Hello,

We are a small non-profit workshop. We supply prostheses to clinics and aid groups, who fit them and look after them. We need a wrist-driven hand for adults who have lost the fingers and thumb of the right hand but keep a working wrist and part of the palm. We expect to supply about 100 a year, in one size to begin with.

The forearm, with its sleeve, is up to 65 mm wide, and its back lies up to 26 mm above the wrist axis. The remaining palm is no wider and ends 65 mm beyond that axis. The wearer puts the hand on with the other hand alone.

Our users bend the wrist down about 30 degrees. The empty hand should be closed by 20, and the wrist should stay free to tilt back 30. They can hold 5 N m at the wrist for minutes, and 10 N m for a moment. The hand must hold a full 0.5 kg bottle, and its four fingers together must bear 30 N without harm. It should survive a 1 m drop.

Please stay under 400 g, and under 375 mm from fingertips to elbow end with the hand open. It is worn between 0 and 40 °C, sometimes in light rain. Clinics must be able to replace worn parts with hand tools and ordinary glue.

Clinics can pay about 900 dollars, with any tooling spread over the first 500 hands.

We have a lathe, a small mill, sewing machines, a sheet laser, a casting bench and filament printers that run rigid plastics only. Moulding, machining, sheet metal, foundry work and standard hardware come from outside suppliers.

Kind regards

## Design

**1. What a bent wrist can give**

The wrist is the only source of power. A line that crosses 30 to 33 mm above its axis is drawn 0.314 rad × 30 to 33 mm = 9 to 10 mm by 18 degrees of flexion. Each digit must curl into a loose fist on that draw, which leaves the wearer some flexion for squeezing.

There are three load cases:
- The bottle weighs 5 N. I estimate 25 N in each tendon to hold it, so the wrist needs 5 × 25 N × 0.031 m = 3.9 N m.
- The 30 N rating puts 7.5 N on each finger pad, with the hand open, half closed or closed.
- The hand is dropped from 1 m.

**2. Joints that bend instead of turning on pins**

Steel pins would carry the load, but each joint would also need a return spring and an opening stop. One rubber hinge does all three jobs, and it lets a digit fold in a fall. There are nine such hinges in the digits, and two larger ones without a stop at the wrist.

A digit hinge has a web 1.6 mm thick between two half-round beads 12.2 mm apart. The beads sit in 5.8 mm keyholes. A 1.6 mm fin fills the gap above the web and stops the digit as it opens. Under the web both segments are cut back 40 degrees, so a finger joint can bend 80. The thumb has one joint of 90 degrees.

The knuckle hinges of the open ring and little fingers are loaded most. On the ring finger the load is 7.5 N × 66 mm = 495 N mm. Over about 7.1 mm between web and fin, that pulls the beads with 70 N. They bear on about 16 mm², so the pressure is 4.4 MPa.

**3. Leverage against travel**

The tendon channels pass 3.1 to 3.9 mm under the knuckle pivots. A deeper channel would grip harder, but the middle knuckle closes 66 degrees (1.15 rad), so each extra millimetre costs 1.15 mm of draw. There is none to spare.

The channel mouths are rounded to 1 mm. As a knuckle shuts, the line cuts across the notch and its lever grows to about 5.3 mm half closed and 6.4 mm closed. Half closed, the middle finger then needs 7.5 N × 64 mm / 5.3 mm, or about 90 N. With friction and hinge stiffness I estimate 122 N at the forearm end, still to be tested.

**4. Five tendons, each with some give**

The digits must stop separately on an uneven object. An equalising linkage would do that, but its bars need about 10 mm of travel each, above the forearm. Instead, each tendon ends in its own rubber link, which gives about 1 mm at 25 N.

Each link is 8.4 mm wide, and its neck beside the screw measures 4.4 × 4.8 mm. At 122 N that is 5.8 MPa. The wound line presses its saddle with about 8 MPa. The rubber tears at 26 MPa or more.

Each tendon is one length of 0.5 mm braided line. It runs out to the fingertip, round a post under the grip, and back to the link.

**5. An anchor that cannot reach the arm**

A plain screw driven through a soft link has no definite depth. I use a 3 × 5 mm thread-forming shoulder screw. Its 4 mm shoulder seats on the gauntlet, lets the head squeeze the link by 0.3 mm, and stops the tip at least 1.4 mm from the arm. The average pressure on the plastic is 122 / (3 × 5) = 8 MPa. At the mouth of the hole it is several times that.

Each link has a row of twelve holes 4.5 mm apart. The row sets a digit's timing coarsely, and the knot sets it finely.

**6. A trough, not a cuff**

A closed cuff is hard to pull on with one hand. The gauntlet is therefore an arch, open below and 70.8 mm wide inside. Two 30 mm straps are anchored on the little finger's side and come out on the thumb's side, nearer the other hand.

The fingers reach 213 mm ahead of the wrist axis, so the length limit leaves about 160 mm behind it. The gauntlet uses 121. Its front is cut back in an arch, so that the palm can tilt back 37 degrees.

The wrist hinges have 9 mm beads and 2.8 mm webs. The tendons press the palm toward the arm through them: 5 × 122 N / (2 × 15 × 2.8 mm²) = 7.3 MPa if all five pull 122 N at once.

The remaining hand lies in a hollow palm on a soft cover 1.8 mm thick, slit so that it stretches.

**7. Making 100 a year**

- **Rigid pieces, PLA, filament printed (12):** palm, gauntlet, gauntlet cover, thumb and eight finger segments. Moulds for these large sculpted shapes would not pay at this volume. PLA weighs less than half as much as aluminium, and it keeps its shape at 40 °C. The segments stand on a joint face, so their channels print upright and need no supports.
- **Soft pieces, TPU, injection moulded (22, of 18 shapes):** nine digit hinges, two wrist hinges, five grips, five links and the palm cover. The printers take no soft filament. Hinges, grips and link use inserts of one size in a common bolster, to hold down tool cost. Hinges are gated on a bead, away from the web that bends. The palm cover's twelve screw holes each lean their own way, so they are drilled after moulding.
- **Bought:** four 2 × 8 mm and twelve 2 × 6 mm tapping screws, five shoulder screws, two hook-and-loop straps with buckles, and braided line.

There is no wiring and no power supply.

**8. Assembly and service**

1. Work the thumb's hinge into palm and thumb. One side's beads are pushed in; pliers draw the other legs out 4.5 mm until their beads spring into the keyholes.
2. Join each finger's two segments in the same way, then the fingers to the palm.
3. Thread the tendons out to the tips and back.
4. Screw the five links to the gauntlet, in the second hole from the elbow.
5. Push the inner wrist hinge into the palm, slide the gauntlet onto it sideways, and push in the outer hinge.
6. Feed the lines through the gauntlet, tilt the palm back, wind the lines on the links, tie them and glue the knots. Both strands of the middle, ring and little finger's lines are tied 1.7 mm short.
7. Move the links four holes toward the hand, so that the thumb and index finger are just open with the wrist straight, and the other three fingers with it tilted back 3 degrees.
8. Fit the gauntlet cover, the grips, the palm cover and the straps.

Hinges come out with pliers, and links with a screwdriver. Grips are glued only ahead of the bay round the tendon's post, so the line stays free and a worn line can draw in its successor.

**9. Check against the brief**

| Target | Verdict |
|---|---|
| 100 a year, one size | Met: about two hands, or 24 printed pieces, a week; only the soft pieces need tools |
| Forearm 65 wide, 26 high | Width met only as drawn: the walls stand 70.8 mm apart, but the straps pass inside them and leave about 65.5. Print and strap can vary by that 0.5 mm, so the first gauntlet must be measured with its straps in, and widened if it falls short. Height met: at least 29 mm |
| Palm ends 65 mm past the axis | Met: the cavity runs on past 70 mm, and at its narrowest is about 69 mm wide for a palm of 65 |
| Put on with one hand | To be tested |
| Closed by 20 degrees | Not shown, as the estimate has no margin: at 18 the thumb is tucked under the index finger. With lines that leave them just open at a straight wrist, as the model draws them, the other three would then stand about 23 mm off the palm cover and need about 5 degrees more. Both strands of their lines are therefore tied 0.052 rad × 33 mm = 1.7 mm shorter, which gains 3 degrees: 18 + 5 − 3 = 20. These fingers open fully only with the wrist tilted back 3 degrees. Release waits until a first hand closes by 20 degrees; if it doesn't, these lines must be tied shorter still |
| Tilts back 30 degrees | Met: 37 |
| Bottle within 5 N m | 3.9 N m by estimate; to be tested |
| 30 N on four fingers | To be tested; see below |
| 1 m drop | To be tested |
| Under 400 g | About 330 g estimated; to be weighed |
| Under 375 mm | Met: about 335 |
| 0 to 40 °C, light rain | To be tested: PLA under steady load creeps more as it warms, and the blackened steel screws, some of them under the gauntlet cover, rust if left wet and must be changed to stainless steel |
| Hand tools and ordinary glue | Met: pliers change the hinges, a screwdriver the links and covers; only grips and knots are glued |
| 900 dollars | Not costed; printed PLA, shared mould inserts and the lack of a powered drive serve it. Pieces and labour must be priced before release, on top of the moulds' 214 dollars |

**Weak spots, the first two still open**

- Half closed, 30 N asks about 10 N m of the wrist before friction. That is the wearer's limit, and beyond it the fingers are pushed open. To pull such a load in takes about 10 × 122 / 90 = 13.6 N m, which the wearer does not have. In holding it friction helps: with about 10 N for the hinges, the line needs 100 N / 1.22 = 82 N and the wrist about 9 N m. Fingers that are pushed open are not harmed by that alone; before release, a first hand must take 30 N on half-closed fingers, against 10 N m at the wrist, without damage.
- A digit caught fully open takes the whole draw, at 18 degrees an estimated 160 N, or 160 × 12.1 / 10.4 = 186 N in the three fingers whose lines are tied 1.7 mm shorter. At 30 degrees the draw is 0.524 × 33 = 17.3 mm, and these fingers take 160 × 19 / 10.4 = 292 N. I estimate that the link's screw holds only about 300 N. Before release a pull test must prove a clear margin, or the wrist needs a flexion stop, which isn't in the model yet. A link that has stretched for good is moved back a hole or replaced.
- The thumb tucks under the index finger, and their pads do not face each other. Small things are pinched against the thumb's tip.
- Nothing latches the grip; the wearer keeps the wrist bent.
- I estimate the moulds at 107,000 dollars, or 214 a hand over 500. A shop that could print soft filament would not need them, and a second size needs new ones.

design.py (build123d, millimetres) builds the pieces and their assembly, and ends with product, the parts list, where each made piece names the folder of its shop programs. Part 1 of 2:

FILE: design.py
"""A wrist-driven partial hand prosthesis with flexure joints, right hand, adult size.

X runs along the forearm toward the elbow and the thumb lies toward -Y. Places are measured from the middle of the wrist axis.
A digit has its own frame on the web of its first hinge: X toward the tip, Z toward the back.
"""

import math
from collections import defaultdict
from functools import cache
from typing import NamedTuple

from build123d import *


WRIST_HEIGHT = 65.2  # of the wrist axis above the floor
PAYLOAD_KG, FINGER_LOAD = 0.5, 30  # estimates: a full bottle, and the newtons that the four fingers must bear without harm

# Screws of the two covers: M2 cross-recess pan-head tapping screws, in pilot holes of 0.8 d; each goes at least 2.2 d into its PLA
SCREW_D, SCREW_HEAD_D, SCREW_HEAD_H, SCREW_POINT = 2, 3.8, 1.66, 1.6
LONG_SCREW, SHORT_SCREW = 8, 6
PILOT_D, CLEAR_D, SOFT_HOLE_D, TIP_ROOM = 1.6, 2.4, 2.1, 0.6  # holes in TPU are snug, so that they can't slip over the head

# Screws of the tensioners: thread-forming shoulder screws with a flat tip. The shoulder seats on the PLA, and the thread is shorter than the wall
ANCHOR_D, ANCHOR_L, ANCHOR_PITCH, ANCHOR_LEAD_IN, ANCHOR_PILOT_D = 3, 5, 1, 0.4, 2.4
SHOULDER_D, SHOULDER_L, ANCHOR_HEAD_D, ANCHOR_HEAD_H = 4, 4.5, 7, 1.3

# Digit hinges
BEAD_D, BEAD_X, WEB_T, FIN_T = 5.8, 6.1, 1.6, 1.6
RIB_SHARE, RIB_X, RIB_R = 0.3, 1.8, 1.5  # the rib in the middle of each keyhole, and the slit for it in the hinge: of the digit's width, from the joint, and its round root
WAIST, WAIST_RAMP = 0.8, 1.2  # each bead tapers toward its rib
BEAD_L, BEAD_RAMP = 3, 1.5  # from the skin inward a bead keeps its height, then falls to the web: a leg is drawn out only this far to be fitted
BEAD_ROOM, NECK_LEAD_IN = 4.8, 0.4  # kept free beside every keyhole for the drawn-out bead; the chamfer on the lips that the web slides between
PIVOT_Z = -WEB_T / 2  # a joint rolls on the underside of its web
FINGER_NOTCH, THUMB_NOTCH = (40, 40), (41, 49)  # cut back under the web, behind and before the pivot
FULLNESS, SECTION_STEP = 2.4, 3.5  # of a digit's sections: 2 would be an ellipse

# Tendons
LINE_D, STRAND_Y, TAUT = 0.5, 0.3, 0.35  # the middle of a taut strand lies this far off what it bears on
CHANNEL_D, CHANNEL_BEVEL = 2.2, 0.6  # one channel for both strands
LIP_R = 1  # every mouth at a joint is rounded, so that the line slides over no edge and gains lever as the joint shuts
MID_JOINT_Z = -2.8  # of the channel at a finger's second joint, which needs less lever than the knuckle
RETURN_D, RETURN_Y = 2, 2.4  # one for each strand in the tip, under the keyhole
FINGER_RETURN, THUMB_RETURN = (-3.4, -0.08), (-4.5, 0.13)  # their z and slope at the joint
BAY_D, BAY_DEPTH, BAY_LEDGE, POST_D = 7.2, 3, 0.6, 2.6  # under the grip the line turns round a post
DEEP_BAY, LOOP_Z = 4.5, 1.5  # the bay of a digit whose channels come in from the pad's side, lest the line ride off its post; the line's height over any bay's floor
GRIP_PROUD, GRIP_SUNK, GRIP_EDGE_R, GLUE_GAP = 0.7, 3.2, 0.6, 0.2  # pocket depth


class Digit(NamedTuple):
    at: tuple  # the middle of its first hinge
    angles: tuple  # fan, droop, roll
    base: float  # from the first hinge to the second
    rows: list  # sections: x, y, z, width, height
    dome: float  # length of the rounded tip
    grip: tuple  # x, y, z of the middle of the pad, its slope, twist, length and width
    lane: int  # its tendon's place in the row of five
    way: list  # of its tendon through the back of the palm
    tendon_z: float  # of its channel at the knuckle: as far under the web as still lets one draw of the wrist close it
    fist: tuple  # its joints' angles at full flexion of the wrist
    bay: float = BAY_DEPTH  # under the floor of its grip's pocket


class Flexure(NamedTuple):
    body: str  # that it moves; its joint has the same name
    on: str  # the body that it hangs on
    place: Location
    piece: str
    hinge: str
    most: float  # where its notch shuts
    fist: float


DIGITS = {
    "Thumb": Digit((-53, -69.5, -10.5), (-82, 46, -74), 0,
                   [(-10, 0.5, 2.6, 26, 27.5), (0, 0, -0.2, 23, 24.5), (10, 0, -3.5, 22, 24.5), (19.5, 0.5, -6.4, 22, 24), (27.5, 0.5, -8.9, 22, 22.5),
                    (35, 1, -12.5, 21, 21), (43, 1.5, -15.8, 21, 19), (50.5, 2, -17.8, 20, 17.5), (56.5, 2, -18.8, 18.5, 15)],
                   9, (44, -0.3, -24.1, 7, -15, 34.5, 14), -2, [(-24.5, -25.5, 31.5), (-44, -42.5, 21), (-53.5, -56, 3.5)], -4.2, (88,)),
    "Index": Digit((-121.5, -26.5, 33.5), (-3, 3, 8), 29.5,
                   [(-12, 0, 0.5, 24, 25), (0, 0, 0.5, 24, 24.5), (15, 0, 0.5, 23.5, 23.5), (29.5, 0, 0, 22, 21.5), (37.5, 0, 0, 21.5, 20),
                    (46, 0, -0.5, 21, 18.5), (54, -0.5, -2.8, 20.5, 17.5), (62, -1, -5.8, 20, 16.5), (70.5, -1.5, -7.8, 17, 12.5)],
                   7.5, (60, -1, -13.5, 10, 0, 22, 11.5), -1, [(-38, -14, 37), (-66, -19.5, 40.5), (-93, -24.5, 36.5)], -4.7, (60, 49)),
    "Middle": Digit((-124.5, 2.5, 33.5), (5, 3, 5), 32,
                    [(-12, 0, 1.5, 23, 25), (0, 0, 1.5, 22.5, 24.5), (16, 0, 1.5, 22.5, 24), (32, 0, 2, 22, 22), (42, 0, 2, 21, 19.5),
                     (52.5, -0.5, 1.8, 20, 18.5), (62.5, -1, -1, 19, 16), (73, -1.5, -5.5, 19, 15.5), (83, -2.5, -8.5, 16.5, 12.5)],
                    6.5, (71, -1.5, -12.5, 17, 0, 25, 11.5), 0, [(-38, 0.5, 37.5), (-66, 1, 41), (-95, 1.5, 36.5)], -4.4, (66, 53), DEEP_BAY),
    "Ring": Digit((-119.5, 29, 26.5), (15, 2, 1), 29.5,
                  [(-12, 0, 0.5, 20.5, 21), (0, 0, 0.5, 20, 19.5), (14.5, 0, 0, 19.5, 18), (29.5, 0, -0.8, 19, 17), (38.5, 0, -1, 18, 16),
                   (47.5, 0.5, -2.3, 18, 15), (57, 1.5, -6.5, 17.5, 14.5), (66, 2.5, -11.5, 17.5, 14), (75.5, 3.5, -15.2, 15.5, 11.5)],
                  7, (64, 2.3, -17.7, 21, 0, 25, 10.5), 1, [(-38, 13.5, 34.5), (-66, 19, 35.5), (-92, 24, 30)], -4.4, (64, 54)),
    "Little": Digit((-105.5, 54.5, 20), (29, 6, 0), 26.5,
                    [(-12, 0, -0.7, 16.5, 17), (0, 0, -0.7, 16.5, 16), (13, 0, -0.7, 16, 15.5), (26.5, 0, -1.2, 16, 14.5), (32, 0, -2, 15.5, 13.5),
                     (37, 0.5, -3, 15.5, 13), (42, 1, -5.5, 15, 12.5), (47, 1.5, -8.8, 14, 11.5), (52.5, 2.3, -12, 12.5, 10)],
                    6, (46, 1.5, -14.5, 25, 0, 15, 9), 2, [(-34, 25, 27.5), (-58, 34.5, 25), (-80, 43.5, 21)], -3.9, (59, 52)),
}
FINGERS = ["Index", "Middle", "Ring", "Little"]

# Wrist
WRIST_FLEXION, WRIST_EXTENSION = 18, 37  # the first closes the fist; at the second the palm meets the gauntlet
BOSS_D, BOSS_X, BOSS_Y, BOSS_INNER_Y, BOSS_EDGE_R = 16, 9.6, 50.5, 35.6, 1.5
# Each boss flows into its wall: y, radius, shift up and away from the axis
BOSS_BLEND = [(47, 7.7, 0), (44.5, 7.8, 0.3), (43, 8, 0.6), (41.8, 8.4, 1.1), (40.8, 8.9, 1.7), (39.8, 9.5, 2.3), (38.4, 10, 2.8)]
WRIST_BEAD_D, WRIST_WEB_T, WRIST_LEAD_IN = 9, 2.8, 0.8
WRIST_RIDGE_W = 1.2  # a hinge is pushed in from the side until the waist of each bead drops over a low ridge in its keyhole
WRIST_FLARE, WRIST_FLARE_X = {-1: 10, 1: 5}, -4  # from here the inner ends of hinge and boss follow the palm's cavity: thumb side, little finger side

# Palm: the control sections of its sculpted skin, from the wrist to the knuckles, each from the thumb's rim over the back to the other rim
PALM_FACE_X, PALM_BEVEL = -3.5, 1.3  # the bevel eases the edge that lies on the back of the wrist
PALM_WRIST_OUTSIDE = [(42, -8), (43, 4), (38, 16), (31, 26), (21, 33), (11, 37), (0, 37.5)]  # y, z of one half
PALM_WRIST_INSIDE = [(35, -8), (36, 8), (28, 21), (14, 29), (0, 30)]
PALM_BACK = [
    [(-15, -45, -8), (-11, -49, 7), (-14, -44, 20), (-17, -33, 30), (-19, -22, 36), (-19, -11, 38), (-19, 0, 38), (-19, 11, 37), (-19, 21, 32), (-18, 29, 25), (-18, 37, 16), (-17, 43, 5), (-17, 42, -9)],
    [(-35, -56, -25), None, (-39, -49, 26), (-40, -33, 37), (-41, -19, 41), (-42, -7, 42), (-42, 4, 41), (-41, 15, 38), (-39, 25, 33), (-37, 33, 25), (-36, 40, 17), (-35, 46, 7), (-35, 45, -6)],
    [(-59, -46, 3), (-73, -53, 21), (-66, -43, 35), (-65, -29, 42), (-65, -15, 46), (-65, -3, 46), (-64, 9, 44), (-62, 19, 40), (-59, 28, 34), (-56, 37, 28), (-54, 44, 20), (-53, 50, 10), (-53, 50, -2)],
    [(-85, -39, 15), (-86, -43, 28), (-84, -36, 41), (-86, -25, 46), (-87, -13, 46), (-87, 0, 48), (-86, 11, 44), (-83, 21, 40), (-79, 32, 34), (-75, 40, 30), (-72, 47, 23), (-70, 54, 14), (-70, 53, 3)],
    [(-104, -36, 23), (-103, -39, 34), (-103, -36, 44), (-104, -25, 47), (-103, -13, 40), (-105, 1, 49), (-102, 14, 39), (-101, 24, 39), (-94, 36, 27), (-91, 44, 29), (-87, 51, 25), (-85, 56, 17), (-85, 53, 8)],
]
PALM_CAVITY = [
    [(-18, -36, -8), (-18, -38, 9), (-18, -31, 23), (-19, -16, 30), (-19, 0, 31), (-19, 14, 28), (-18, 27, 20), (-18, 35, 6), (-17, 34, -9)],
    [(-37, -49, -24), (-41, -52, 5), (-41, -38, 24), (-41, -21, 34), (-41, -2, 34), (-40, 14, 30), (-38, 29, 21), (-36, 38, 7), (-36, 37, -7)],
    [(-61, -39, 2), (-63, -42, 17), (-63, -35, 32), (-63, -19, 39), (-63, -1, 38), (-61, 16, 33), (-58, 31, 25), (-55, 42, 11), (-53, 42, -2)],
    [(-82, -34, 14), (-83, -37, 25), (-83, -31, 37), (-86, -17, 40), (-85, 0, 40), (-83, 16, 36), (-76, 32, 29), (-71, 45, 17), (-69, 44, 2)],
    [(-98, -29, 21), (-101, -24, 22), (-104, -18, 22), (-107, -8, 22), (-106, 2, 22), (-103, 14, 21), (-98, 26, 17), (-89, 38, 14), (-83, 44, 7)],
]
PALM_UNDER = [(-107, -25, 23), (-116, -11, 23), (-113, 2, 23), (-113, 16, 20), (-107, 26, 17), (-101, 40, 15), (-92, 48, 11)]
PALM_WEBS = [(-114, -11, 33), (-114, 16, 29), (-102, 40, 22)]
PALM_THENAR = [(-27, -63, 3), (-31, -64, 13), (-48, -60, 19), (-64, -59, 14), (-66, -54, 2), (-58, -53, -9), (-44, -59, -21), (-31, -61, -12)]
KNUCKLE_STUB = 7  # behind its joint, a knuckle keeps the digit's section this far
SEAT_D, SEAT_H, SPOT_D, SEAT_SQUEEZE = 5.6, 5.6, 9.6, 0.2  # screw seats in the rim, their spot faces, and how far they press into the soft cover

# Palm cover: control heights of its inner face, on a square grid, rows from the knuckles to the wrist
SOFT_T, SOFT_STEP, SOFT_X0, SOFT_Y0, SOFT_SPAN = 1.8, 10, -120, -65, 45
SOFT_HEIGHTS = [
    [41, 37, 33, 28, 26, 25, 24, 23, 22, 20, 19, 18, 18],
    [37, 33, 25, 25, 24, 23, 23, 22, 21, 19, 18, 17, 16],
    [33, 29, 26, 25, 15, 14, 15, 16, 17, 16, 16, 15, 14],
    [27, 24, 22, 17, -3, -4, -3, 2, 5, 8, 11, 12, 12],
    [20, 19, 18, 12, -8, -11, -12, -12, -8, -2, 3, 6, 8],
    [12, 11, 9, 3, -13, -14, -18, -21, -17, -10, -2, 3, 5],
    [1, 4, 3, -6, -20, -18, -21, -22, -20, -13, -5, 0, 2],
    [-10, -10, -14, -21, -24, -24, -23, -24, -22, -15, -7, -2, 0],
    [-18, -20, -23, -31, -29, -28, -26, -25, -22, -16, -7, -3, -2],
    [-19, -18, -17, -25, -29, -29, -27, -25, -22, -15, -8, -5, -3],
    [-14, -11, -9, -14, -21, -25, -25, -25, -22, -16, -9, -6, -4],
    [-9, -7, -6, -10, -16, -21, -23, -24, -22, -17, -10, -7, -5],
]
# Its screws, from the little finger's side round to the thumb's
RIM_SCREWS = [(-19.5, 40), (-39, 43), (-57.5, 47), (-76, 47.5), (-95.5, 40), (-108, 16), (-111, -8), (-104, -33),
              (-84.5, -39), (-63.5, -44.5), (-32, -51), (-18.5, -44)]
EAR_R, EAR_ANGLE, SCALLOP, SOFT_SAG = 4.2, 35, 1.5, 3  # the edge stands outside each screw; between them it falls inside their line, and sags
SOFT_WRIST_EDGE = [(-15, -33), (-13.5, 0), (-15.5, 30)]
SLIT_L, SLIT_W, SLIT_PITCH, SLIT_ANGLES = 8, 1.6, 10, (-25, -65)
SLIT_ROWS = {-94: (-24, 6), -84: (-27, 7), -74: (-29, 7), -64: (-32, 7), -54: (-32, 7), -44: (-32, 7), -34: (-32, 7), -24: (-27, 6)}  # x: first y, count

# Gauntlet: its arches are half ellipses about the wrist axis, half width and height
OUTER_ARCH, INNER_ARCH, FLOOR_ARCH, TENDON_ARCH, ARCH_FOOT = (42, 37.5), (35.4, 29.8), (40.4, 35.9), (39, 33.3), -4
GAUNTLET_L, GAUNTLET_EDGE_R = 121, 1.2
TROUGH = [(-1, 30), (24, 30), (42, 29.6), (60, 29.1), (90, 29), (122, 29)]  # x, height of the inner arch: the wall thickens under the tensioners' screws
GAUNTLET_FRONT = [(2.4, 3), (4, 9), (9.3, 18), (16.5, 25), (22, 30.5), (28.5, 39)]  # x, z
POCKET_X0, POCKET_X1, POCKET_Y, POCKET_CORNER, POCKET_RAMP = 37, 116, 25, (9, 5), 4
POCKET_NOTCH = (118, 18.5)  # x, y: its rear corners run on, for the cover's legs
MOUTH_X, MOUTH_Y, MOUTH_D, MOUTH_R = 18, (0, 9.2, 17.6), 2.8, 0.4  # where the channels start: the middle, inner and outer ones
LANE_Y = (0, 8.7, 17)  # the same, on the pocket's floor
# The last hole; the tensioners are tied one hole before it with the cover off, and work GRID_SET holes before it.
# Between the cover's bosses the two outer ones have three holes either way, which is more than the whole draw of the wrist
GRID_X, GRID_PITCH, GRID_HOLES, GRID_SET = 110.5, 4.5, 12, 5
SLOT_L, SLOT_R, SLOT_BEVEL = 32, 1.2, 0.8
UPPER_SLOT, LOWER_SLOT = (18, 5), (4, 4)  # z, width

# Tensioners
TENSIONER_L, TENSIONER_W, TENSIONER_T, TENSIONER_TAIL = 23, 8.4, 5.6, 5  # the tail lies behind the screw
TENSIONER_NOSE_R, TENSIONER_EDGE_R = 2.5, 1.2
TENSIONER_STEP, TENSIONER_SQUEEZE = 4, 0.3  # from this far ahead of the screw the link is lower, and the head squeezes it as far as the shoulder lets it
EYE_X, EYE_W = -10.3, 3.6
SADDLE_L, SADDLE_D, SADDLE_X, SADDLE_Z = 6, 4.4, -14.7, 2.9  # ahead of the eye the line is wound on a saddle, clear of the floor
SADDLE_TURNS, TURN_PITCH = 3, 0.55  # of each strand, side by side: the knot's glue sets them into one hard band

COVER_X0, COVER_RAMP_X, COVER_END, COVER_WALL, COVER_PLAY, COVER_BEVEL = 30, 47.5, 117.7, 1.6, 0.3, 1
COVER_SHOULDER_R, COVER_CORNER_R, COVER_RAMP_R = 2.5, 6, 8
COVER_SECTION = (26.7, 27, 24.8, 38.2, 44.6)  # foot y, z; shoulder y, z; crown
COVER_LIP_SECTION = (31, 25, 20.5, 33.6, 38.7)
COVER_PLAN = [(48, 26.8), (34, 24.8), (30, 19)]  # its front corner
COVER_SCREW_X, COVER_SCREW_Y, COVER_SEAT_Z, COVER_BORE_D, COVER_BOSS_D = (50, 112), 22.9, 33.1, 5.7, 7.5
TAB_X, TAB_L, TAB_W = (67, 94), 10, 1.6  # locating tabs

# Straps
STRAP_X, STRAP_W, STRAP_T = (43, 92), 30, 1.9
BUCKLE_AT, BUCKLE_TILT, BUCKLE_L, BUCKLE_H, BUCKLE_BAR = (43, 18), 20, 38, 19, 3.5  # y, z of its upper bar
STRAP_PATH = [(40.3, 16.9, 0), (41.3, 14.3, 1.8), (46.7, 16.3, 1.8), (44.7, 21.7, 1.8), (38, 19.3, 5), (29.2, 13.4, 1.6), (33.6, 2.6, 1.6), (44.6, 4.4, 2.4),
              (46.5, -44.5, 36), (-34.2, -44.5, 33), (-34.2, 4, 2.5), (-47.5, 5.2, 5), (-47.5, -46.5, 44), (48.6, -46.5, 37.5), (48, -8, 0)]  # y, z, bend radius

WRIST = Pos(0, 0, WRIST_HEIGHT)


# ---------------------------------------------------------------- sculpted surfaces

def band(a, b, closed=False):
    """The four-sided patches between two control sections."""
    pairs = list(zip(a, b))
    return [(p[0], q[0], q[1], p[1]) for p, q in zip(pairs, pairs[1:] + pairs[:closed])]


def tube(*rings):
    return [quad for a, b in zip(rings, rings[1:]) for quad in band(a, b, closed=True)]


def sculpt(quads):
    """A loft that may branch: the smooth solid inside a cage of four-sided patches. Its open ends are closed flat."""
    around, beside, rim = defaultdict(list), defaultdict(list), defaultdict(list)
    for quad in quads:
        for k, point in enumerate(quad):
            around[point].append(quad)
            beside[frozenset((point, quad[k - 1]))].append(quad)
    for (a, b), sharing in beside.items():
        if len(sharing) == 1:
            rim[a].append(b)
            rim[b].append(a)

    def mean(points):
        return sum(map(Vector, points), Vector()) / len(points)

    def inner(quad, a):
        k, weight = quad.index(a), len(around[a]) * (2 if a in rim else 1)
        return mean([a] * weight + [quad[k - 1], quad[k - 3]] * 2 + [quad[k - 2]])

    def side(a, b):
        return mean([a, a, b] if b in rim.get(a, ()) else [inner(quad, a) for quad in beside[frozenset((a, b))]])

    def corner(a):
        return mean([a] * 4 + rim[a] if a in rim else [inner(quad, a) for quad in around[a]])

    def patch(quad):
        a, b, c, d = quad
        return Face.make_bezier_surface([[corner(a), side(a, b), side(b, a), corner(b)], [side(a, d), inner(quad, a), inner(quad, b), side(b, c)],
                                         [side(d, a), inner(quad, d), inner(quad, c), side(c, b)], [corner(d), side(d, c), side(c, d), corner(c)]])

    ends = Wire.combine([Edge.make_bezier(corner(a), side(a, b), side(b, a), corner(b)) for a in rim for b in rim[a] if a < b])
    return Solid(Shell([*map(patch, quads), *map(Face, ends)]))


def oval(width, height, count):
    """Points round a digit's section (y, z), starting on its back."""
    turns = [2 * math.pi * k / count for k in range(count)]
    power = lambda v: math.copysign(abs(round(v, 9)) ** (2 / FULLNESS), v)
    return [(-width / 2 * power(math.sin(t)), height / 2 * power(math.cos(t))) for t in turns]


def frame(name):
    fan, droop, roll = DIGITS[name].angles
    return Pos(DIGITS[name].at) * Rot(Z=180 - fan) * Rot(Y=droop) * Rot(X=roll)


def spot(place, *point):
    return tuple((place * Pos(*point)).position)


@cache
def digit_skin(name):
    """A digit's whole outer body: its segments, hinges and grip are cut from it."""
    rows, dome = DIGITS[name].rows, DIGITS[name].dome
    xs = [row[0] for row in rows]
    spine, sizes = (Edge.make_spline([(row[0], *row[k:k + 2]) for row in rows], parameters=xs) for k in (1, 3))
    count = round(spine.length / SECTION_STEP)
    sections = [(spine @ (k / count), spine % (k / count), *tuple(sizes @ (k / count))[1:]) for k in range(count + 1)]
    for turn in map(math.radians, (22, 42, 59, 73, 86)):
        sections.append((spine @ 1 + (spine % 1) * dome * math.sin(turn), spine % 1, *(size * math.cos(turn) for size in rows[-1][3:])))
    wires = []
    for at, way, width, height in sections:
        plane = Plane(at, Vector(0, 0, 1).cross(way), way)
        wires.append(Wire([Edge.make_spline([plane.from_local_coords(p) for p in oval(width, height, 8)], periodic=True, parameters=list(range(9)))]))
    return Solid.make_loft(wires)


def knuckle_ring(name, x):
    """The control ring that gives a knuckle its digit's section at x."""
    behind, joint = DIGITS[name].rows[:2]
    _, y, z, width, height = (b + (a - b) * x / behind[0] for a, b in zip(behind, joint))
    lean = math.atan2(joint[2] - behind[2], -behind[0])  # a digit that leaves its joint at a slant is higher across it
    on = [Vector(x, y + u, z + v) for u, v in oval(width, height / math.cos(lean) ** 2, 8)]
    weights = (97, -26, 7, -2, 1, -2, 7, -26)  # a smooth curve inside these points passes through the section's
    return [spot(frame(name), sum((on[k - j] * weight for j, weight in enumerate(weights)), Vector()) / sum(weights)) for k in range(8)]


@cache
def palm_skin():
    def wrist_row(half):
        return [(PALM_FACE_X, y, z) for y, z in [(-y, z) for y, z in half] + half[-2::-1]]

    def border(rows, front):
        return [row[0] for row in rows[:-1]] + front + [row[-1] for row in rows[-2::-1]]

    def stub(name):
        return knuckle_ring(name, -KNUCKLE_STUB), knuckle_ring(name, -FIN_T / 2)

    back, cavity = [wrist_row(PALM_WRIST_OUTSIDE), *PALM_BACK], [wrist_row(PALM_WRIST_INSIDE), *PALM_CAVITY]
    top, mid, low = back[-1][2:-2], [back[-1][1], *PALM_WEBS, back[-1][-2]], [back[-1][0], *PALM_UNDER, back[-1][-1]]
    quads = [quad for rows in (back, cavity) for a, b in zip(rows, rows[1:]) for quad in band(a, b) if None not in quad]
    quads += band(border(back, low), border(cavity, cavity[-1]))
    for k, name in enumerate(FINGERS):
        quads += tube([top[2 * k + 1], top[2 * k + 2], mid[k + 1], low[2 * k + 2], low[2 * k + 1], low[2 * k], mid[k], top[2 * k]], *stub(name))
    thumb_root = [back[1][1], back[1][2], back[2][2], back[3][2], back[3][1], back[3][0], back[2][0], back[1][0]]
    return sculpt(quads + tube(thumb_root, PALM_THENAR, *stub("Thumb")))


def soft_height(x, y):
    """Height of the palm cover's inner face."""
    def blend(values, at):
        weights = [max(2 - abs(at - k), 0) ** 3 - 4 * max(1 - abs(at - k), 0) ** 3 for k in range(len(values))]
        return sum(weight * value for weight, value in zip(weights, values)) / sum(weights)

    sag = sum(math.exp(-(math.dist((x, y), ((a[0] + b[0]) / 2, (a[1] + b[1]) / 2)) / (0.28 * math.dist(a, b))) ** 2) for a, b in zip(RIM_SCREWS, RIM_SCREWS[1:]))
    return blend([blend(row, (y - SOFT_Y0) / SOFT_STEP) for row in SOFT_HEIGHTS], (x - SOFT_X0) / SOFT_STEP) - SOFT_SAG * sag


def soft_normal(x, y):
    return Vector(soft_height(x + 0.5, y) - soft_height(x - 0.5, y), soft_height(x, y + 0.5) - soft_height(x, y - 0.5), -1).normalized()


def on_soft(x, y, depth=0.0):
    """A place on the palm cover, depth under its inner face, with Z pointing out of the hand."""
    out = soft_normal(x, y)
    return Plane(Vector(x, y, soft_height(x, y)) + out * depth, z_dir=out).location


@cache
def under_soft(depth):
    """All that lies under the palm cover's inner face (depth 0) or its outer face."""
    def under(x, y):
        return Vector(x, y, soft_height(x, y) + depth / soft_normal(x, y).Z)

    def steps(first, count):
        return [first + SOFT_STEP * k / 2.5 for k in range(-2, round(2.5 * count) + 1)]

    sections = []
    for x in steps(SOFT_X0, len(SOFT_HEIGHTS)):
        ys = steps(SOFT_Y0, len(SOFT_HEIGHTS[0]))
        top = Edge.make_spline([under(x, y) for y in ys], parameters=ys)
        sections.append(Wire([top, *Wire.make_polygon([top @ 1, (x, ys[-1], -2 * SOFT_SPAN), (x, ys[0], -2 * SOFT_SPAN), top @ 0], close=False).edges()]))
    return Solid.make_loft(sections)


def arch_point(arch, y):
    half, top = arch
    return Vector(0, y, top * math.sqrt(1 - (y / half) ** 2))


def on_arch(arch, x, y):
    """A place on an arch of the gauntlet, with Z pointing outward and X along the arm."""
    point = arch_point(arch, y)
    return Plane(point + Vector(x, 0, 0), (1, 0, 0), (0, y / arch[0] ** 2, point.Z / arch[1] ** 2)).location


def arch_section(arch, foot):
    with BuildSketch(Plane.YZ) as section:
        Ellipse(*arch)
        split(bisect_by=Plane.XZ, keep=Keep.BOTTOM)
        Rectangle(2 * arch[0], -foot, align=(Align.CENTER, Align.MAX))
    return section.sketch


@cache
def arch_body(arch):
    """What an arch encloses, from end to end of the gauntlet."""
    with BuildPart() as body:
        extrude(arch_section(arch, -BOSS_D), amount=GAUNTLET_L + 1, dir=(1, 0, 0))
    return body.part


def bore(way, diameter):
    """The room of a channel along a curve."""
    return Solid.sweep(Face(Wire.make_circle(diameter / 2, Plane(way @ 0, z_dir=way % 0))), Wire([way]))


# ---------------------------------------------------------------- flexure joints

def dog_bone(bead_d, bead_x, web_t, length, waist_w, flat):
    """Two waisted beads and their web, along Y: a hinge if flat underneath, else its keyholes."""
    half = [(bead_d / 2 - WAIST, waist_w / 2), (bead_d / 2, waist_w / 2 + WAIST_RAMP), (bead_d / 2, length / 2), (0, length / 2)]
    with BuildPart() as bone:
        for side in (-1, 1):
            with BuildSketch():
                Polygon([(side * (bead_x + r), y) for r, y in half + [(r, -y) for r, y in half[::-1]]][::side], align=None)
            revolve(axis=Axis((side * bead_x, 0, 0), (0, 1, 0)))
        Box(2 * bead_x, length, web_t)
        if flat:
            split(bisect_by=Plane.XY.offset(-web_t / 2))
    return bone.part


def rib_width(name):
    return RIB_SHARE * DIGITS[name].rows[1][3]


def digit_bone(name, length, flat):
    """A dog-bone that is slit to an H for the ribs."""
    with BuildPart() as bone:
        add(dog_bone(BEAD_D, BEAD_X, WEB_T, length, rib_width(name), flat))
        with BuildSketch():
            with Locations((-RIB_X - BEAD_X, 0), (RIB_X + BEAD_X, 0)):
                RectangleRounded(2 * BEAD_X, rib_width(name), RIB_R)
        extrude(amount=BEAD_D, both=True, mode=Mode.SUBTRACT)
    return bone.part


def notch(name):
    return THUMB_NOTCH if name == "Thumb" else FINGER_NOTCH


def joint_reach(name):
    """How far a joint's cuts run across the digit and under its web."""
    width, height = DIGITS[name].rows[1][3:]
    return (width + 14, height) if name == "Thumb" else (width + 5, 0.62 * height)


@cache
def hinge_room(name):
    """What a hinge takes out of the two pieces that it links: the keyholes, in which it is a tight fit, and the gap for the fin."""
    (length, _), (width, height) = joint_reach(name), DIGITS[name].rows[1][3:]
    with BuildPart() as room:
        with BuildSketch(Plane.XZ):
            mouth = Rectangle(FIN_T + 2 * NECK_LEAD_IN, WEB_T + 2 * NECK_LEAD_IN)
            chamfer(mouth.vertices(), NECK_LEAD_IN)
            Rectangle(FIN_T, 1.2 * height)
        extrude(amount=length / 2, both=True)
        add(digit_bone(name, max(length, width + 2 * BEAD_ROOM), flat=False))
    return room.part


def tendon_room(name, joints, channels):
    """The notches under a digit's joints, and the channels that open into them by rounded mouths."""
    length, depth = joint_reach(name)
    behind, before = (math.tan(math.radians(angle)) for angle in notch(name))
    with BuildPart() as room:
        with BuildSketch(Plane.XZ):
            with Locations([(x, PIVOT_Z) for x in joints]):
                Polygon((0, 0), (-depth * behind, -depth), (depth * before, -depth), align=None)
        extrude(amount=length / 2, both=True)
        add(channels)
        fillet([edge for face in room.faces().filter_by(GeomType.PLANE) for mouth in face.inner_wires() for edge in mouth.edges()], LIP_R)
    return room.part


def digit_hinge(name, x):
    """The hinge at x along a digit. Its ends and its fin follow the digit's skin."""
    width, height = next(row[3:] for row in DIGITS[name].rows if row[0] == x)
    foot, rise = width / 2 - BEAD_L - BEAD_RAMP, (BEAD_D - WEB_T) / 2
    half = [(foot, WEB_T / 2), (foot + 2 * BEAD_RAMP, WEB_T / 2 + 2 * rise)]
    with BuildPart() as hinge:
        add(digit_bone(name, 2 * width, flat=True))
        with BuildSketch(Plane.YZ):
            Polygon(*half, *((-y, z) for y, z in half[::-1]), align=None)
        extrude(amount=BEAD_X + BEAD_D, both=True, mode=Mode.SUBTRACT)
        Box(FIN_T, 2 * width, height, align=(Align.CENTER, Align.CENTER, Align.MIN))
        add(Pos(-x, 0, 0) * digit_skin(name), mode=Mode.INTERSECT)
    return hinge.part


def wrist_bone(side, flat):
    length = BOSS_Y - INNER_ARCH[0] + (0 if flat else 8)
    return Pos(0, side * (BOSS_Y + INNER_ARCH[0]) / 2, 0) * dog_bone(WRIST_BEAD_D, BOSS_X, WRIST_WEB_T, length, WRIST_RIDGE_W, flat)


def wrist_boss(x, side):
    with BuildPart() as boss:
        with BuildSketch(Plane((x, side * BOSS_INNER_Y, 0), z_dir=(0, side, 0))):
            Circle(BOSS_D / 2)
        extrude(amount=BOSS_Y - BOSS_INNER_Y)
        fillet(boss.faces().sort_by(Axis.Y)[-1 if side > 0 else 0].edges(), BOSS_EDGE_R)
        for y, radius, shift in BOSS_BLEND:
            with BuildSketch(Plane((x + math.copysign(shift, x), side * y, shift), (0, 0, -1), (0, side, 0))):
                Circle(radius)
        loft()
    return boss.part


def cavity_side(side):
    """Nothing at the wrist stands further into the palm's cavity than this."""
    flare = math.radians(WRIST_FLARE[side])
    return Plane((WRIST_FLARE_X, side * INNER_ARCH[0], 0), z_dir=(math.sin(flare), side * math.cos(flare), 0))


def wrist_hinge(side):
    with BuildPart() as hinge:
        add(wrist_bone(side, flat=True))
        split(bisect_by=cavity_side(side))
        ends = hinge.faces().filter_by(lambda face: face.normal_at().Y * side < -0.9)
        chamfer([edge for edge in ends.edges() if sum(edge in end.edges() for end in ends) == 1], WRIST_LEAD_IN)
    return hinge.part


# ---------------------------------------------------------------- digits

def grip_place(name):
    """On the floor of a grip's pocket, with Z pointing out of the pad."""
    x, y, z, slope, twist, _, _ = DIGITS[name].grip
    return Pos(x, y, z) * Rot(Y=slope) * Rot(X=180 + twist) * Pos(0, 0, -GRIP_SUNK)


def bay_place(name):
    return grip_place(name) * Pos(BAY_D / 2 + BAY_LEDGE - DIGITS[name].grip[5] / 2, 0, -DIGITS[name].bay)


def base_way(name):
    """The channel through a base segment, from notch to notch."""
    return Edge.make_line((0, 0, DIGITS[name].tendon_z), (DIGITS[name].base, 0, MID_JOINT_Z))


def return_way(name, side):
    """One strand's channel through a tip segment, from the notch to the bay."""
    z, slope = THUMB_RETURN if name == "Thumb" else FINGER_RETURN
    start = Vector(DIGITS[name].base + FIN_T / 2, side * RETURN_Y, z)
    end = Vector(spot(bay_place(name), -POST_D / 2, -side * RETURN_Y, LOOP_Z))
    return Edge.make_spline([start, end], tangents=[(1, 0, slope), (1, 0, 2 * (end.Z - start.Z) / (end.X - start.X) - slope)])


def base_segment(name):
    base = DIGITS[name].base
    with BuildPart() as segment:
        add(digit_skin(name))
        split(bisect_by=Plane.YZ.offset(FIN_T / 2))
        split(bisect_by=Plane.YZ.offset(base - FIN_T / 2), keep=Keep.BOTTOM)
        with Locations((0, 0, 0), (base, 0, 0)):
            add(hinge_room(name), mode=Mode.SUBTRACT)
        add(tendon_room(name, (0, base), [bore(base_way(name), CHANNEL_D)]), mode=Mode.SUBTRACT)
    return segment.part


def tip_segment(name):
    base, (length, width) = DIGITS[name].base, DIGITS[name].grip[5:]
    with BuildPart() as segment:
        add(digit_skin(name))
        split(bisect_by=Plane.YZ.offset(base + FIN_T / 2))
        add(Pos(base, 0, 0) * hinge_room(name), mode=Mode.SUBTRACT)
        with BuildSketch(Plane(grip_place(name))):
            SlotOverall(length, width)
        extrude(amount=2 * GRIP_SUNK, mode=Mode.SUBTRACT)
        with BuildSketch(Plane(bay_place(name))):
            Circle(BAY_D / 2)
            with Locations((POST_D / 2 - BAY_D / 2, 0)):
                SlotOverall(BAY_D, POST_D, mode=Mode.SUBTRACT)
        extrude(amount=DIGITS[name].bay + 1, mode=Mode.SUBTRACT)
        add(tendon_room(name, (base,), [bore(return_way(name, side), RETURN_D) for side in (-1, 1)]), mode=Mode.SUBTRACT)
    return segment.part


def grip(name):
    length, width = DIGITS[name].grip[5:]
    with BuildPart() as pad:
        with BuildSketch():
            SlotOverall(length - 2 * GLUE_GAP, width - 2 * GLUE_GAP)
        extrude(amount=2 * GRIP_SUNK)
        add(Pos(0, 0, GRIP_PROUD) * grip_place(name).inverse() * digit_skin(name), mode=Mode.INTERSECT)
        fillet(pad.edges().filter_by(lambda edge: min((edge @ 0).Z, (edge @ 1).Z) > 0 and edge.geom_type == GeomType.BSPLINE), GRIP_EDGE_R)
    return pad.part


def make_thumb(): return tip_segment("Thumb")
def make_index_base(): return base_segment("Index")
def make_index_tip(): return tip_segment("Index")
def make_middle_base(): return base_segment("Middle")
def make_middle_tip(): return tip_segment("Middle")
def make_ring_base(): return base_segment("Ring")
def make_ring_tip(): return tip_segment("Ring")
def make_little_base(): return base_segment("Little")
def make_little_tip(): return tip_segment("Little")


def make_thumb_hinge(): return digit_hinge("Thumb", 0)
def make_index_base_hinge(): return digit_hinge("Index", 0)
def make_index_tip_hinge(): return digit_hinge("Index", DIGITS["Index"].base)
def make_middle_base_hinge(): return digit_hinge("Middle", 0)
def make_middle_tip_hinge(): return digit_hinge("Middle", DIGITS["Middle"].base)
def make_ring_base_hinge(): return digit_hinge("Ring", 0)
def make_ring_tip_hinge(): return digit_hinge("Ring", DIGITS["Ring"].base)
def make_little_base_hinge(): return digit_hinge("Little", 0)
def make_little_tip_hinge(): return digit_hinge("Little", DIGITS["Little"].base)
def make_inner_wrist_hinge(): return wrist_hinge(-1)
def make_outer_wrist_hinge(): return wrist_hinge(1)
def make_thumb_grip(): return grip("Thumb")
def make_index_grip(): return grip("Index")
def make_middle_grip(): return grip("Middle")
def make_ring_grip(): return grip("Ring")
def make_little_grip(): return grip("Little")


# ---------------------------------------------------------------- palm

def across(table, lane):
    return math.copysign(table[abs(lane)], lane)


def lane_point(lane):
    """Where a tendon crosses the wrist."""
    return arch_point(TENDON_ARCH, across(MOUTH_Y, lane))


def palm_way(name):
    """A tendon's channel from the wrist face, inside the back of the palm, down to the notch of its knuckle."""
    mouth = lane_point(DIGITS[name].lane) + Vector(PALM_FACE_X + 1, 0, 0)
    end = frame(name) * Pos(-FIN_T / 4, 0, DIGITS[name].tendon_z)
    return Edge.make_spline([mouth, *DIGITS[name].way, end.position], tangents=[(-1, 0, 0), end.x_axis.direction])


def make_palm():
    with BuildPart() as palm:
        add(palm_skin())
        split(bisect_by=Plane((-BOSS_X, 0, -BOSS_D / 2 - 1.5), z_dir=(-1, 0, 1.1)))
        add([wrist_boss(-BOSS_X, side).split(Plane.YZ.offset(PALM_FACE_X), Keep.BOTTOM).split(cavity_side(side)) for side in (-1, 1)])
        loft([Pos(PALM_FACE_X + (more - 1) * PALM_BEVEL, 0, 0) * arch_section([size + more * PALM_BEVEL for size in INNER_ARCH], -BOSS_D) for more in (-0.5, 1.5)], mode=Mode.SUBTRACT)
        add([wrist_bone(side, flat=False) for side in (-1, 1)] + [frame(name) * hinge_room(name) for name in DIGITS], mode=Mode.SUBTRACT)
        add([frame(name) * tendon_room(name, (0,), [frame(name).inverse() * bore(palm_way(name), CHANNEL_D)]) for name in DIGITS], mode=Mode.SUBTRACT)
        with Locations([Pos(lane_point(digit.lane)) * Pos(PALM_FACE_X, 0, 0) * Rot(Y=90) for digit in DIGITS.values()]):
            Cone(CHANNEL_D / 2 - CHANNEL_BEVEL, CHANNEL_D / 2 + 3 * CHANNEL_BEVEL, 4 * CHANNEL_BEVEL, mode=Mode.SUBTRACT)
        with Locations([on_soft(x, y, SEAT_SQUEEZE) for x, y in RIM_SCREWS]):
            Cone(SEAT_D / 2 - 1, SEAT_D / 2, SEAT_H, align=(Align.CENTER, Align.CENTER, Align.MAX))
            Cylinder(SPOT_D / 2, SOFT_T, align=(Align.CENTER, Align.CENTER, Align.MIN), mode=Mode.SUBTRACT)
            Hole(PILOT_D / 2, SHORT_SCREW - SOFT_T + SEAT_SQUEEZE + TIP_ROOM)
    return palm.part


def soft_outline():
    """The scalloped edge of the palm cover, seen from below."""
    def outward(a, b):
        return (b - a).normalized().cross(Vector(0, 0, 1))

    screws, wrist = [Vector(p) for p in RIM_SCREWS], [Vector(p) for p in SOFT_WRIST_EDGE]
    chain, points = [wrist[-1], *screws, wrist[0]], []
    for before, screw, after in zip(chain, chain[1:], chain[2:]):
        out = (outward(before, screw) + outward(screw, after)).normalized()
        points += [screw + out.rotate(Axis.Z, angle) * EAR_R for angle in (-EAR_ANGLE, EAR_ANGLE)]
        if after is not wrist[0]:
            points.append((screw + after) / 2 - outward(screw, after) * SCALLOP)
    return Face(Wire([Edge.make_spline(points + wrist, periodic=True)]))


def soft_blank():
    """The palm cover's outline with its slits, as a tall prism."""
    with BuildPart() as blank:
        with BuildSketch():
            add(soft_outline())
            for row, (x, (first, count)) in enumerate(SLIT_ROWS.items()):
                for k in range(count):
                    with Locations((x, first + k * SLIT_PITCH)):
                        SlotOverall(SLIT_L, SLIT_W, rotation=SLIT_ANGLES[(row + k) % 2], mode=Mode.SUBTRACT)
        extrude(amount=SOFT_SPAN, both=True)
    return blank.part


def make_palm_cover():
    with BuildPart() as cover:
        add(soft_blank())
        add(under_soft(0), mode=Mode.INTERSECT)
        add(under_soft(SOFT_T), mode=Mode.SUBTRACT)
        with Locations([on_soft(x, y, SOFT_T / 2) for x, y in RIM_SCREWS]):
            Cylinder(SOFT_HOLE_D / 2, 2 * SOFT_T, mode=Mode.SUBTRACT)
    return cover.part


# ---------------------------------------------------------------- gauntlet

def pocket(play=0.0, front=POCKET_X0):
    """The recess that the tensioners lie in."""
    x0, x1, y, (dx, dy) = front + play, POCKET_X1 - play, POCKET_Y - play, POCKET_CORNER
    leg_x, leg_y = POCKET_NOTCH[0] - play, POCKET_NOTCH[1] + play
    half = [(x1, leg_y), (leg_x, leg_y), (leg_x, y), (x0 + dx, y), (x0, y - dy)]
    with BuildPart() as recess:
        with BuildSketch():
            Polygon(*half, *((u, -v) for u, v in half[::-1]), align=None)
        extrude(amount=COVER_SECTION[-1])
        add(arch_body(FLOOR_ARCH), mode=Mode.SUBTRACT)
    return recess.part


@cache
def trough():
    """The room for the forearm."""
    with BuildPart() as room:
        loft([Pos(x, 0, 0) * arch_section((INNER_ARCH[0], height), -BOSS_D) for x, height in TROUGH])
    return room.part


def gauntlet_way(lane):
    """A tendon's channel from the front arch up into the pocket."""
    mouth = lane_point(lane)
    floor = on_arch(FLOOR_ARCH, POCKET_X0, across(LANE_Y, lane))
    return Edge.make_spline([mouth + Vector(MOUTH_X, 0, 0), spot(floor, 0, 0, -0.3), spot(floor, 10, 0, MOUTH_D * 0.7)], tangents=[(1, 0, 0), Vector(spot(floor, 5, 0, 1)) - floor.position])


def grid_place(lane, hole):
    return on_arch(FLOOR_ARCH, GRID_X - hole * GRID_PITCH, across(LANE_Y, lane))


def slot_place(x, side, z):
    half, top = OUTER_ARCH
    return on_arch(OUTER_ARCH, x, side * half * math.sqrt(1 - (z / top) ** 2))


def strap_slot(width, wall):
    """Through a wall under z = 0, bevelled at both mouths."""
    with BuildPart() as slot:
        for z, more in ((SLOT_BEVEL, 2 * SLOT_BEVEL), (-SLOT_BEVEL, 0), (SLOT_BEVEL - wall, 0), (-2 * SLOT_BEVEL - wall, 3 * SLOT_BEVEL)):
            with BuildSketch(Plane.XY.offset(z)):
                RectangleRounded(SLOT_L + 2 * more, width + 2 * more, SLOT_R + more)
        loft(ruled=True)
    return slot.part


COVER_SEATS = [Pos(x, side * COVER_SCREW_Y, COVER_SEAT_Z) for x in COVER_SCREW_X for side in (-1, 1)]


def make_gauntlet():
    wall = OUTER_ARCH[0] - INNER_ARCH[0]
    with BuildPart() as gauntlet:
        extrude(arch_section(OUTER_ARCH, ARCH_FOOT), amount=GAUNTLET_L, dir=(1, 0, 0))
        add(trough(), mode=Mode.SUBTRACT)
        with BuildSketch(Plane.YZ):
            with GridLocations(OUTER_ARCH[0] + INNER_ARCH[0], 0, 2, 1), Locations((0, ARCH_FOOT)):
                Circle(wall / 2)
        extrude(amount=GAUNTLET_L)
        fillet(gauntlet.faces().sort_by(Axis.X)[-1].edges(), GAUNTLET_EDGE_R)
        with BuildSketch(Plane.XZ):
            with BuildLine():
                front = Spline(GAUNTLET_FRONT, tangents=[(0, 1), (0.7, 1)])
                Polyline(front @ 1, (-1, GAUNTLET_FRONT[-1][1]), (-1, -BOSS_D / 2), (BOSS_X, -BOSS_D / 2), (GAUNTLET_FRONT[0][0], 0), front @ 0)
            make_face()
        extrude(amount=BOSS_Y, both=True, mode=Mode.SUBTRACT)
        fillet(gauntlet.edges(Select.LAST).filter_by(lambda edge: edge.length > OUTER_ARCH[1] and (edge @ 0.5).Z > 0).sort_by(SortBy.LENGTH), GAUNTLET_EDGE_R)
        for side in (-1, 1):
            add(wrist_boss(BOSS_X, side))
            add(wrist_bone(side, flat=False), mode=Mode.SUBTRACT)
        with BuildPart(mode=Mode.SUBTRACT):
            add(pocket())
            loft([Pos(x, 0, 0) * arch_section([size + more for size in arch], ARCH_FOOT)
                  for x, arch, more in ((POCKET_X0 - 1, OUTER_ARCH, 0.3), (POCKET_X0 + POCKET_RAMP, FLOOR_ARCH, -0.3))], mode=Mode.SUBTRACT)
        add([bore(gauntlet_way(lane), MOUTH_D) for lane in range(-2, 3)], mode=Mode.SUBTRACT)
        fillet(gauntlet.edges(Select.LAST).filter_by(lambda edge: edge.is_closed and (edge @ 0).X < GAUNTLET_FRONT[-1][0]), MOUTH_R)
        with Locations([grid_place(lane, hole) for lane in range(-2, 3) for hole in range(GRID_HOLES)]):
            Hole(ANCHOR_PILOT_D / 2, ANCHOR_L + TIP_ROOM)
        with Locations(COVER_SEATS):
            Hole(PILOT_D / 2, LONG_SCREW + TIP_ROOM)
        slots = [(slot_place(x, side, z), width) for x in STRAP_X for side, (z, width) in ((-1, LOWER_SLOT), (1, LOWER_SLOT), (1, UPPER_SLOT))]
        add([place * strap_slot(width, trough().distance_to(place.position)) for place, width in slots], mode=Mode.SUBTRACT)
    return gauntlet.part

def cover_section(x, sizes, wall):
    foot_y, foot_z, shoulder_y, shoulder_z, crown = sizes
    foot_y, shoulder_y, shoulder_z, crown = (size - wall for size in (foot_y, shoulder_y, shoulder_z, crown))
    with BuildSketch(Plane.YZ.offset(x)) as section:
        with BuildLine():
            ThreePointArc((-shoulder_y, shoulder_z), (0, crown), (shoulder_y, shoulder_z))
            Polyline((shoulder_y, shoulder_z), (foot_y, foot_z), (-foot_y, foot_z), (-shoulder_y, shoulder_z))
        make_face()
        fillet(section.vertices().group_by(Axis.Y)[-1], COVER_SHOULDER_R - wall)
    return section.sketch


def cover_body(wall):
    """The gauntlet cover's outside (wall 0) or the room inside it."""
    with BuildPart() as body:
        loft([cover_section(COVER_X0, COVER_LIP_SECTION, wall), cover_section(COVER_RAMP_X, COVER_SECTION, wall)])
        extrude(cover_section(COVER_RAMP_X, COVER_SECTION, wall), amount=COVER_END - COVER_RAMP_X - wall)
    return body.part


def make_gauntlet_cover():
    with BuildPart() as cover:
        add(cover_body(0))
        fillet(cover.edges().filter_by_position(Axis.X, COVER_RAMP_X - 1, COVER_RAMP_X + 1).sort_by(Axis.Z)[-1], COVER_RAMP_R)
        chamfer(cover.faces().sort_by(Axis.X)[-1].edges(), COVER_BEVEL)
        with BuildSketch() as plan:
            corners = [(COVER_END, COVER_PLAN[0][1]), *COVER_PLAN]
            Polygon(*corners, *((x, -y) for x, y in corners[::-1]), align=None)
            fillet(plan.vertices().sort_by(Axis.X)[:4], COVER_CORNER_R)
        extrude(amount=2 * COVER_SECTION[-1], mode=Mode.INTERSECT)
        with BuildPart(mode=Mode.SUBTRACT):
            add(cover_body(COVER_WALL))
            add(pocket(COVER_PLAY, COVER_X0), mode=Mode.INTERSECT)
            with BuildSketch():
                for x, y, _ in (seat.position for seat in COVER_SEATS):
                    with Locations((x, y)):
                        Circle(COVER_BOSS_D / 2)
                        with Locations(Rot(Z=math.copysign(45, y))):  # a gusset to the side wall carries each boss as it is printed
                            Rectangle(2 * COVER_BOSS_D, COVER_BOSS_D, align=(Align.MIN, Align.CENTER))
            extrude(amount=COVER_SECTION[-1], mode=Mode.SUBTRACT)
            with Locations([(x, side * (POCKET_Y - COVER_PLAY), COVER_SEAT_Z) for x in TAB_X for side in (-1, 1)]):
                Box(TAB_L, 2 * TAB_W, COVER_END, mode=Mode.SUBTRACT)
        add(arch_body(OUTER_ARCH) - pocket(COVER_PLAY), mode=Mode.SUBTRACT)
        with Locations(COVER_SEATS):
            Cylinder(COVER_BORE_D / 2, COVER_END, align=(Align.CENTER, Align.CENTER, Align.MIN), mode=Mode.SUBTRACT)
            Hole(CLEAR_D / 2, LONG_SCREW)
    return cover.part


def make_tensioner():
    """A rubber link: the screw's hole is its origin, the tendon's eye lies toward the hand."""
    nose, low = TENSIONER_TAIL - TENSIONER_L, SHOULDER_L + TENSIONER_SQUEEZE
    with BuildPart() as link:
        with BuildSketch(Plane.YZ.offset(nose)) as section:
            Rectangle(TENSIONER_W, TENSIONER_T, align=(Align.CENTER, Align.MIN))
            fillet(section.vertices().group_by(Axis.Y)[-1], TENSIONER_EDGE_R)
        extrude(amount=TENSIONER_L)
        with BuildSketch(Plane.XZ) as side:
            Polygon((nose, 0), (TENSIONER_TAIL, 0), (TENSIONER_TAIL, low), (-TENSIONER_STEP, low),
                    (-TENSIONER_STEP - TENSIONER_T + low, TENSIONER_T), (nose, TENSIONER_T), align=None)
            fillet(side.vertices().group_by(Axis.Y)[-1].sort_by(Axis.X)[0], TENSIONER_NOSE_R)
        extrude(amount=TENSIONER_W, both=True, mode=Mode.INTERSECT)
        with BuildSketch():
            Circle(SHOULDER_D / 2)
            with Locations((EYE_X - TENSIONER_L / 2, 0)):
                SlotCenterToCenter(TENSIONER_L, EYE_W)
        extrude(amount=TENSIONER_T, mode=Mode.SUBTRACT)
        with BuildSketch(Plane.XZ):
            with Locations((SADDLE_X, SADDLE_Z)):
                SlotOverall(SADDLE_L, SADDLE_D)
        extrude(amount=EYE_W / 2, both=True)
    return link.part


# ---------------------------------------------------------------- bought pieces

def cross_recess(size):
    with BuildSketch() as cross:
        Rectangle(size, size / 4)
        Rectangle(size / 4, size)
    return cross.sketch


def make_screw(length):
    with BuildPart() as screw:
        with BuildSketch(Plane.XZ):
            Polygon((0, -length), (0.2, -length), (SCREW_D / 2, SCREW_POINT - length), (SCREW_D / 2, 0), (SCREW_HEAD_D / 2, 0),
                    (SCREW_HEAD_D / 2, 0.58 * SCREW_HEAD_H), (0.34 * SCREW_HEAD_D, SCREW_HEAD_H), (0, SCREW_HEAD_H), align=None)
        revolve()
        extrude(Pos(0, 0, SCREW_HEAD_H) * cross_recess(SCREW_D), amount=-SCREW_D / 2, mode=Mode.SUBTRACT)
    return screw.part


def make_shoulder_screw():
    """Its origin is the middle of the face on which the shoulder seats."""
    top = SHOULDER_L + ANCHOR_HEAD_H
    with BuildPart() as screw:
        with BuildSketch(Plane.XZ):
            Polygon((0, -ANCHOR_L), (ANCHOR_D / 2, -ANCHOR_L), (ANCHOR_D / 2, 0), (SHOULDER_D / 2, 0), (SHOULDER_D / 2, SHOULDER_L),
                    (ANCHOR_HEAD_D / 2, SHOULDER_L), (ANCHOR_HEAD_D / 2, top), (0, top), align=None)
        revolve()
        chamfer(screw.faces().sort_by(Axis.Z)[0].edges(), ANCHOR_LEAD_IN)
        fillet(screw.faces().sort_by(Axis.Z)[-1].edges(), ANCHOR_HEAD_H * 0.7)
        extrude(Pos(0, 0, top) * cross_recess(ANCHOR_D), amount=-ANCHOR_D / 2, mode=Mode.SUBTRACT)
    return screw.part


def make_strap():
    """Sewn round the buckle that anchors it, through both slots of that side, under the arm, out at the thumb's side and back onto itself."""
    with BuildPart() as strap:
        with BuildSketch(Plane.YZ):
            with BuildLine():
                FilletPolyline([point[:2] for point in STRAP_PATH], radius=[point[2] for point in STRAP_PATH[1:-1]])
                offset(amount=STRAP_T / 2, side=Side.BOTH)
            make_face()
        extrude(amount=STRAP_W / 2, both=True)
    return strap.part


def make_buckle():
    """Its upper bar lies on the X axis."""
    with BuildPart() as buckle:
        with BuildSketch(Plane.XZ):
            with Locations((0, (BUCKLE_BAR - BUCKLE_H) / 2)):
                RectangleRounded(BUCKLE_L, BUCKLE_H, BUCKLE_BAR + 0.5)
                Rectangle(BUCKLE_L - 2 * BUCKLE_BAR, BUCKLE_H - 2 * BUCKLE_BAR, mode=Mode.SUBTRACT)
        extrude(amount=BUCKLE_BAR / 2, both=True)
        chamfer(buckle.faces().filter_by(Axis.Y).edges(), BUCKLE_BAR / 3.5)
    return buckle.part


if __name__ == "__main__":
    base = {name: WRIST * frame(name) for name in DIGITS}
    tip = {name: base[name] * Pos(DIGITS[name].base, 0, 0) for name in DIGITS}
    links = [WRIST * grid_place(digit.lane, GRID_SET) for digit in DIGITS.values()]
    long_screw, short_screw, shoulder_screw = make_screw(LONG_SCREW), make_screw(SHORT_SCREW), make_shoulder_screw()
    tensioner, strap, buckle = make_tensioner(), make_strap(), make_buckle()
    assembly = Compound(children=[
        WRIST * make_gauntlet(),  # Gauntlet-1
        WRIST * make_gauntlet_cover(),  # Gauntlet cover-1
        *[WRIST * seat * long_screw for seat in COVER_SEATS],  # Cover screw
        *[place * tensioner for place in links],  # Tensioner
        *[place * shoulder_screw for place in links],  # Tensioner screw
        *[WRIST * Pos(x, 0, 0) * strap for x in STRAP_X],  # Strap
        *[WRIST * Pos(x, *BUCKLE_AT) * Rot(X=BUCKLE_TILT) * buckle for x in STRAP_X],  # Buckle
        WRIST * make_inner_wrist_hinge(),  # Inner wrist hinge-1
        WRIST * make_outer_wrist_hinge(),  # Outer wrist hinge-1
        WRIST * make_palm(),  # Palm-1
        WRIST * make_palm_cover(),  # Palm cover-1
        *[WRIST * on_soft(x, y, SOFT_T) * short_screw for x, y in RIM_SCREWS],  # Rim screw
        base["Thumb"] * make_thumb_hinge(),  # Thumb hinge-1
        base["Thumb"] * make_thumb(),  # Thumb-1
        base["Thumb"] * grip_place("Thumb") * make_thumb_grip(),  # Thumb grip-1
        base["Index"] * make_index_base_hinge(),  # Index base hinge-1
        base["Index"] * make_index_base(),  # Index finger base-1
        tip["Index"] * make_index_tip_hinge(),  # Index tip hinge-1
        base["Index"] * make_index_tip(),  # Index finger tip-1
        base["Index"] * grip_place("Index") * make_index_grip(),  # Index grip-1
        base["Middle"] * make_middle_base_hinge(),  # Middle base hinge-1
        base["Middle"] * make_middle_base(),  # Middle finger base-1
        tip["Middle"] * make_middle_tip_hinge(),  # Middle tip hinge-1
        base["Middle"] * make_middle_tip(),  # Middle finger tip-1
        base["Middle"] * grip_place("Middle") * make_middle_grip(),  # Middle grip-1
        base["Ring"] * make_ring_base_hinge(),  # Ring base hinge-1
        base["Ring"] * make_ring_base(),  # Ring finger base-1
        tip["Ring"] * make_ring_tip_hinge(),  # Ring tip hinge-1
        base["Ring"] * make_ring_tip(),  # Ring finger tip-1
        base["Ring"] * grip_place("Ring") * make_ring_grip(),  # Ring grip-1
        base["Little"] * make_little_base_hinge(),  # Little base hinge-1
        base["Little"] * make_little_base(),  # Little finger base-1
        tip["Little"] * make_little_tip_hinge(),  # Little tip hinge-1
        base["Little"] * make_little_tip(),  # Little finger tip-1
        base["Little"] * grip_place("Little") * make_little_grip(),  # Little grip-1
    ])

    PALE, DARK = "#28b4f5 plastic", "#1c14d8 plastic"
    STRAP = f"hook-and-loop cinch strap {STRAP_W} wide with buckle, cut to 360"
    flexures = [Flexure("thumb", "palm", base["Thumb"], "Thumb", "Thumb hinge", sum(THUMB_NOTCH), *DIGITS["Thumb"].fist)]
    for name in FINGERS:
        for part, on, place, fist in zip(("base", "tip"), ("palm", f"{name.lower()} base"), (base[name], tip[name]), DIGITS[name].fist):
            flexures.append(Flexure(f"{name.lower()} {part}", on, place, f"{name} finger {part}", f"{name} {part} hinge", sum(FINGER_NOTCH), fist))
    wrist_hinges = ["Inner wrist hinge-1", "Outer wrist hinge-1"]
    tip_piece = {name: "Thumb-1" if name == "Thumb" else f"{name} finger tip-1" for name in DIGITS}
    tip_body = {name: "thumb" if name == "Thumb" else f"{name.lower()} tip" for name in DIGITS}

    def made(names, material, finish):
        return {name: {"folder": name.lower().replace(" ", "_"), "material": material, "finish": finish} for name in names}

    def copies(name, count):
        return [f"{name}-{k + 1}" for k in range(count)]

    def way(place, *direction):
        return tuple(Vector(spot(place, *direction)) - place.position)
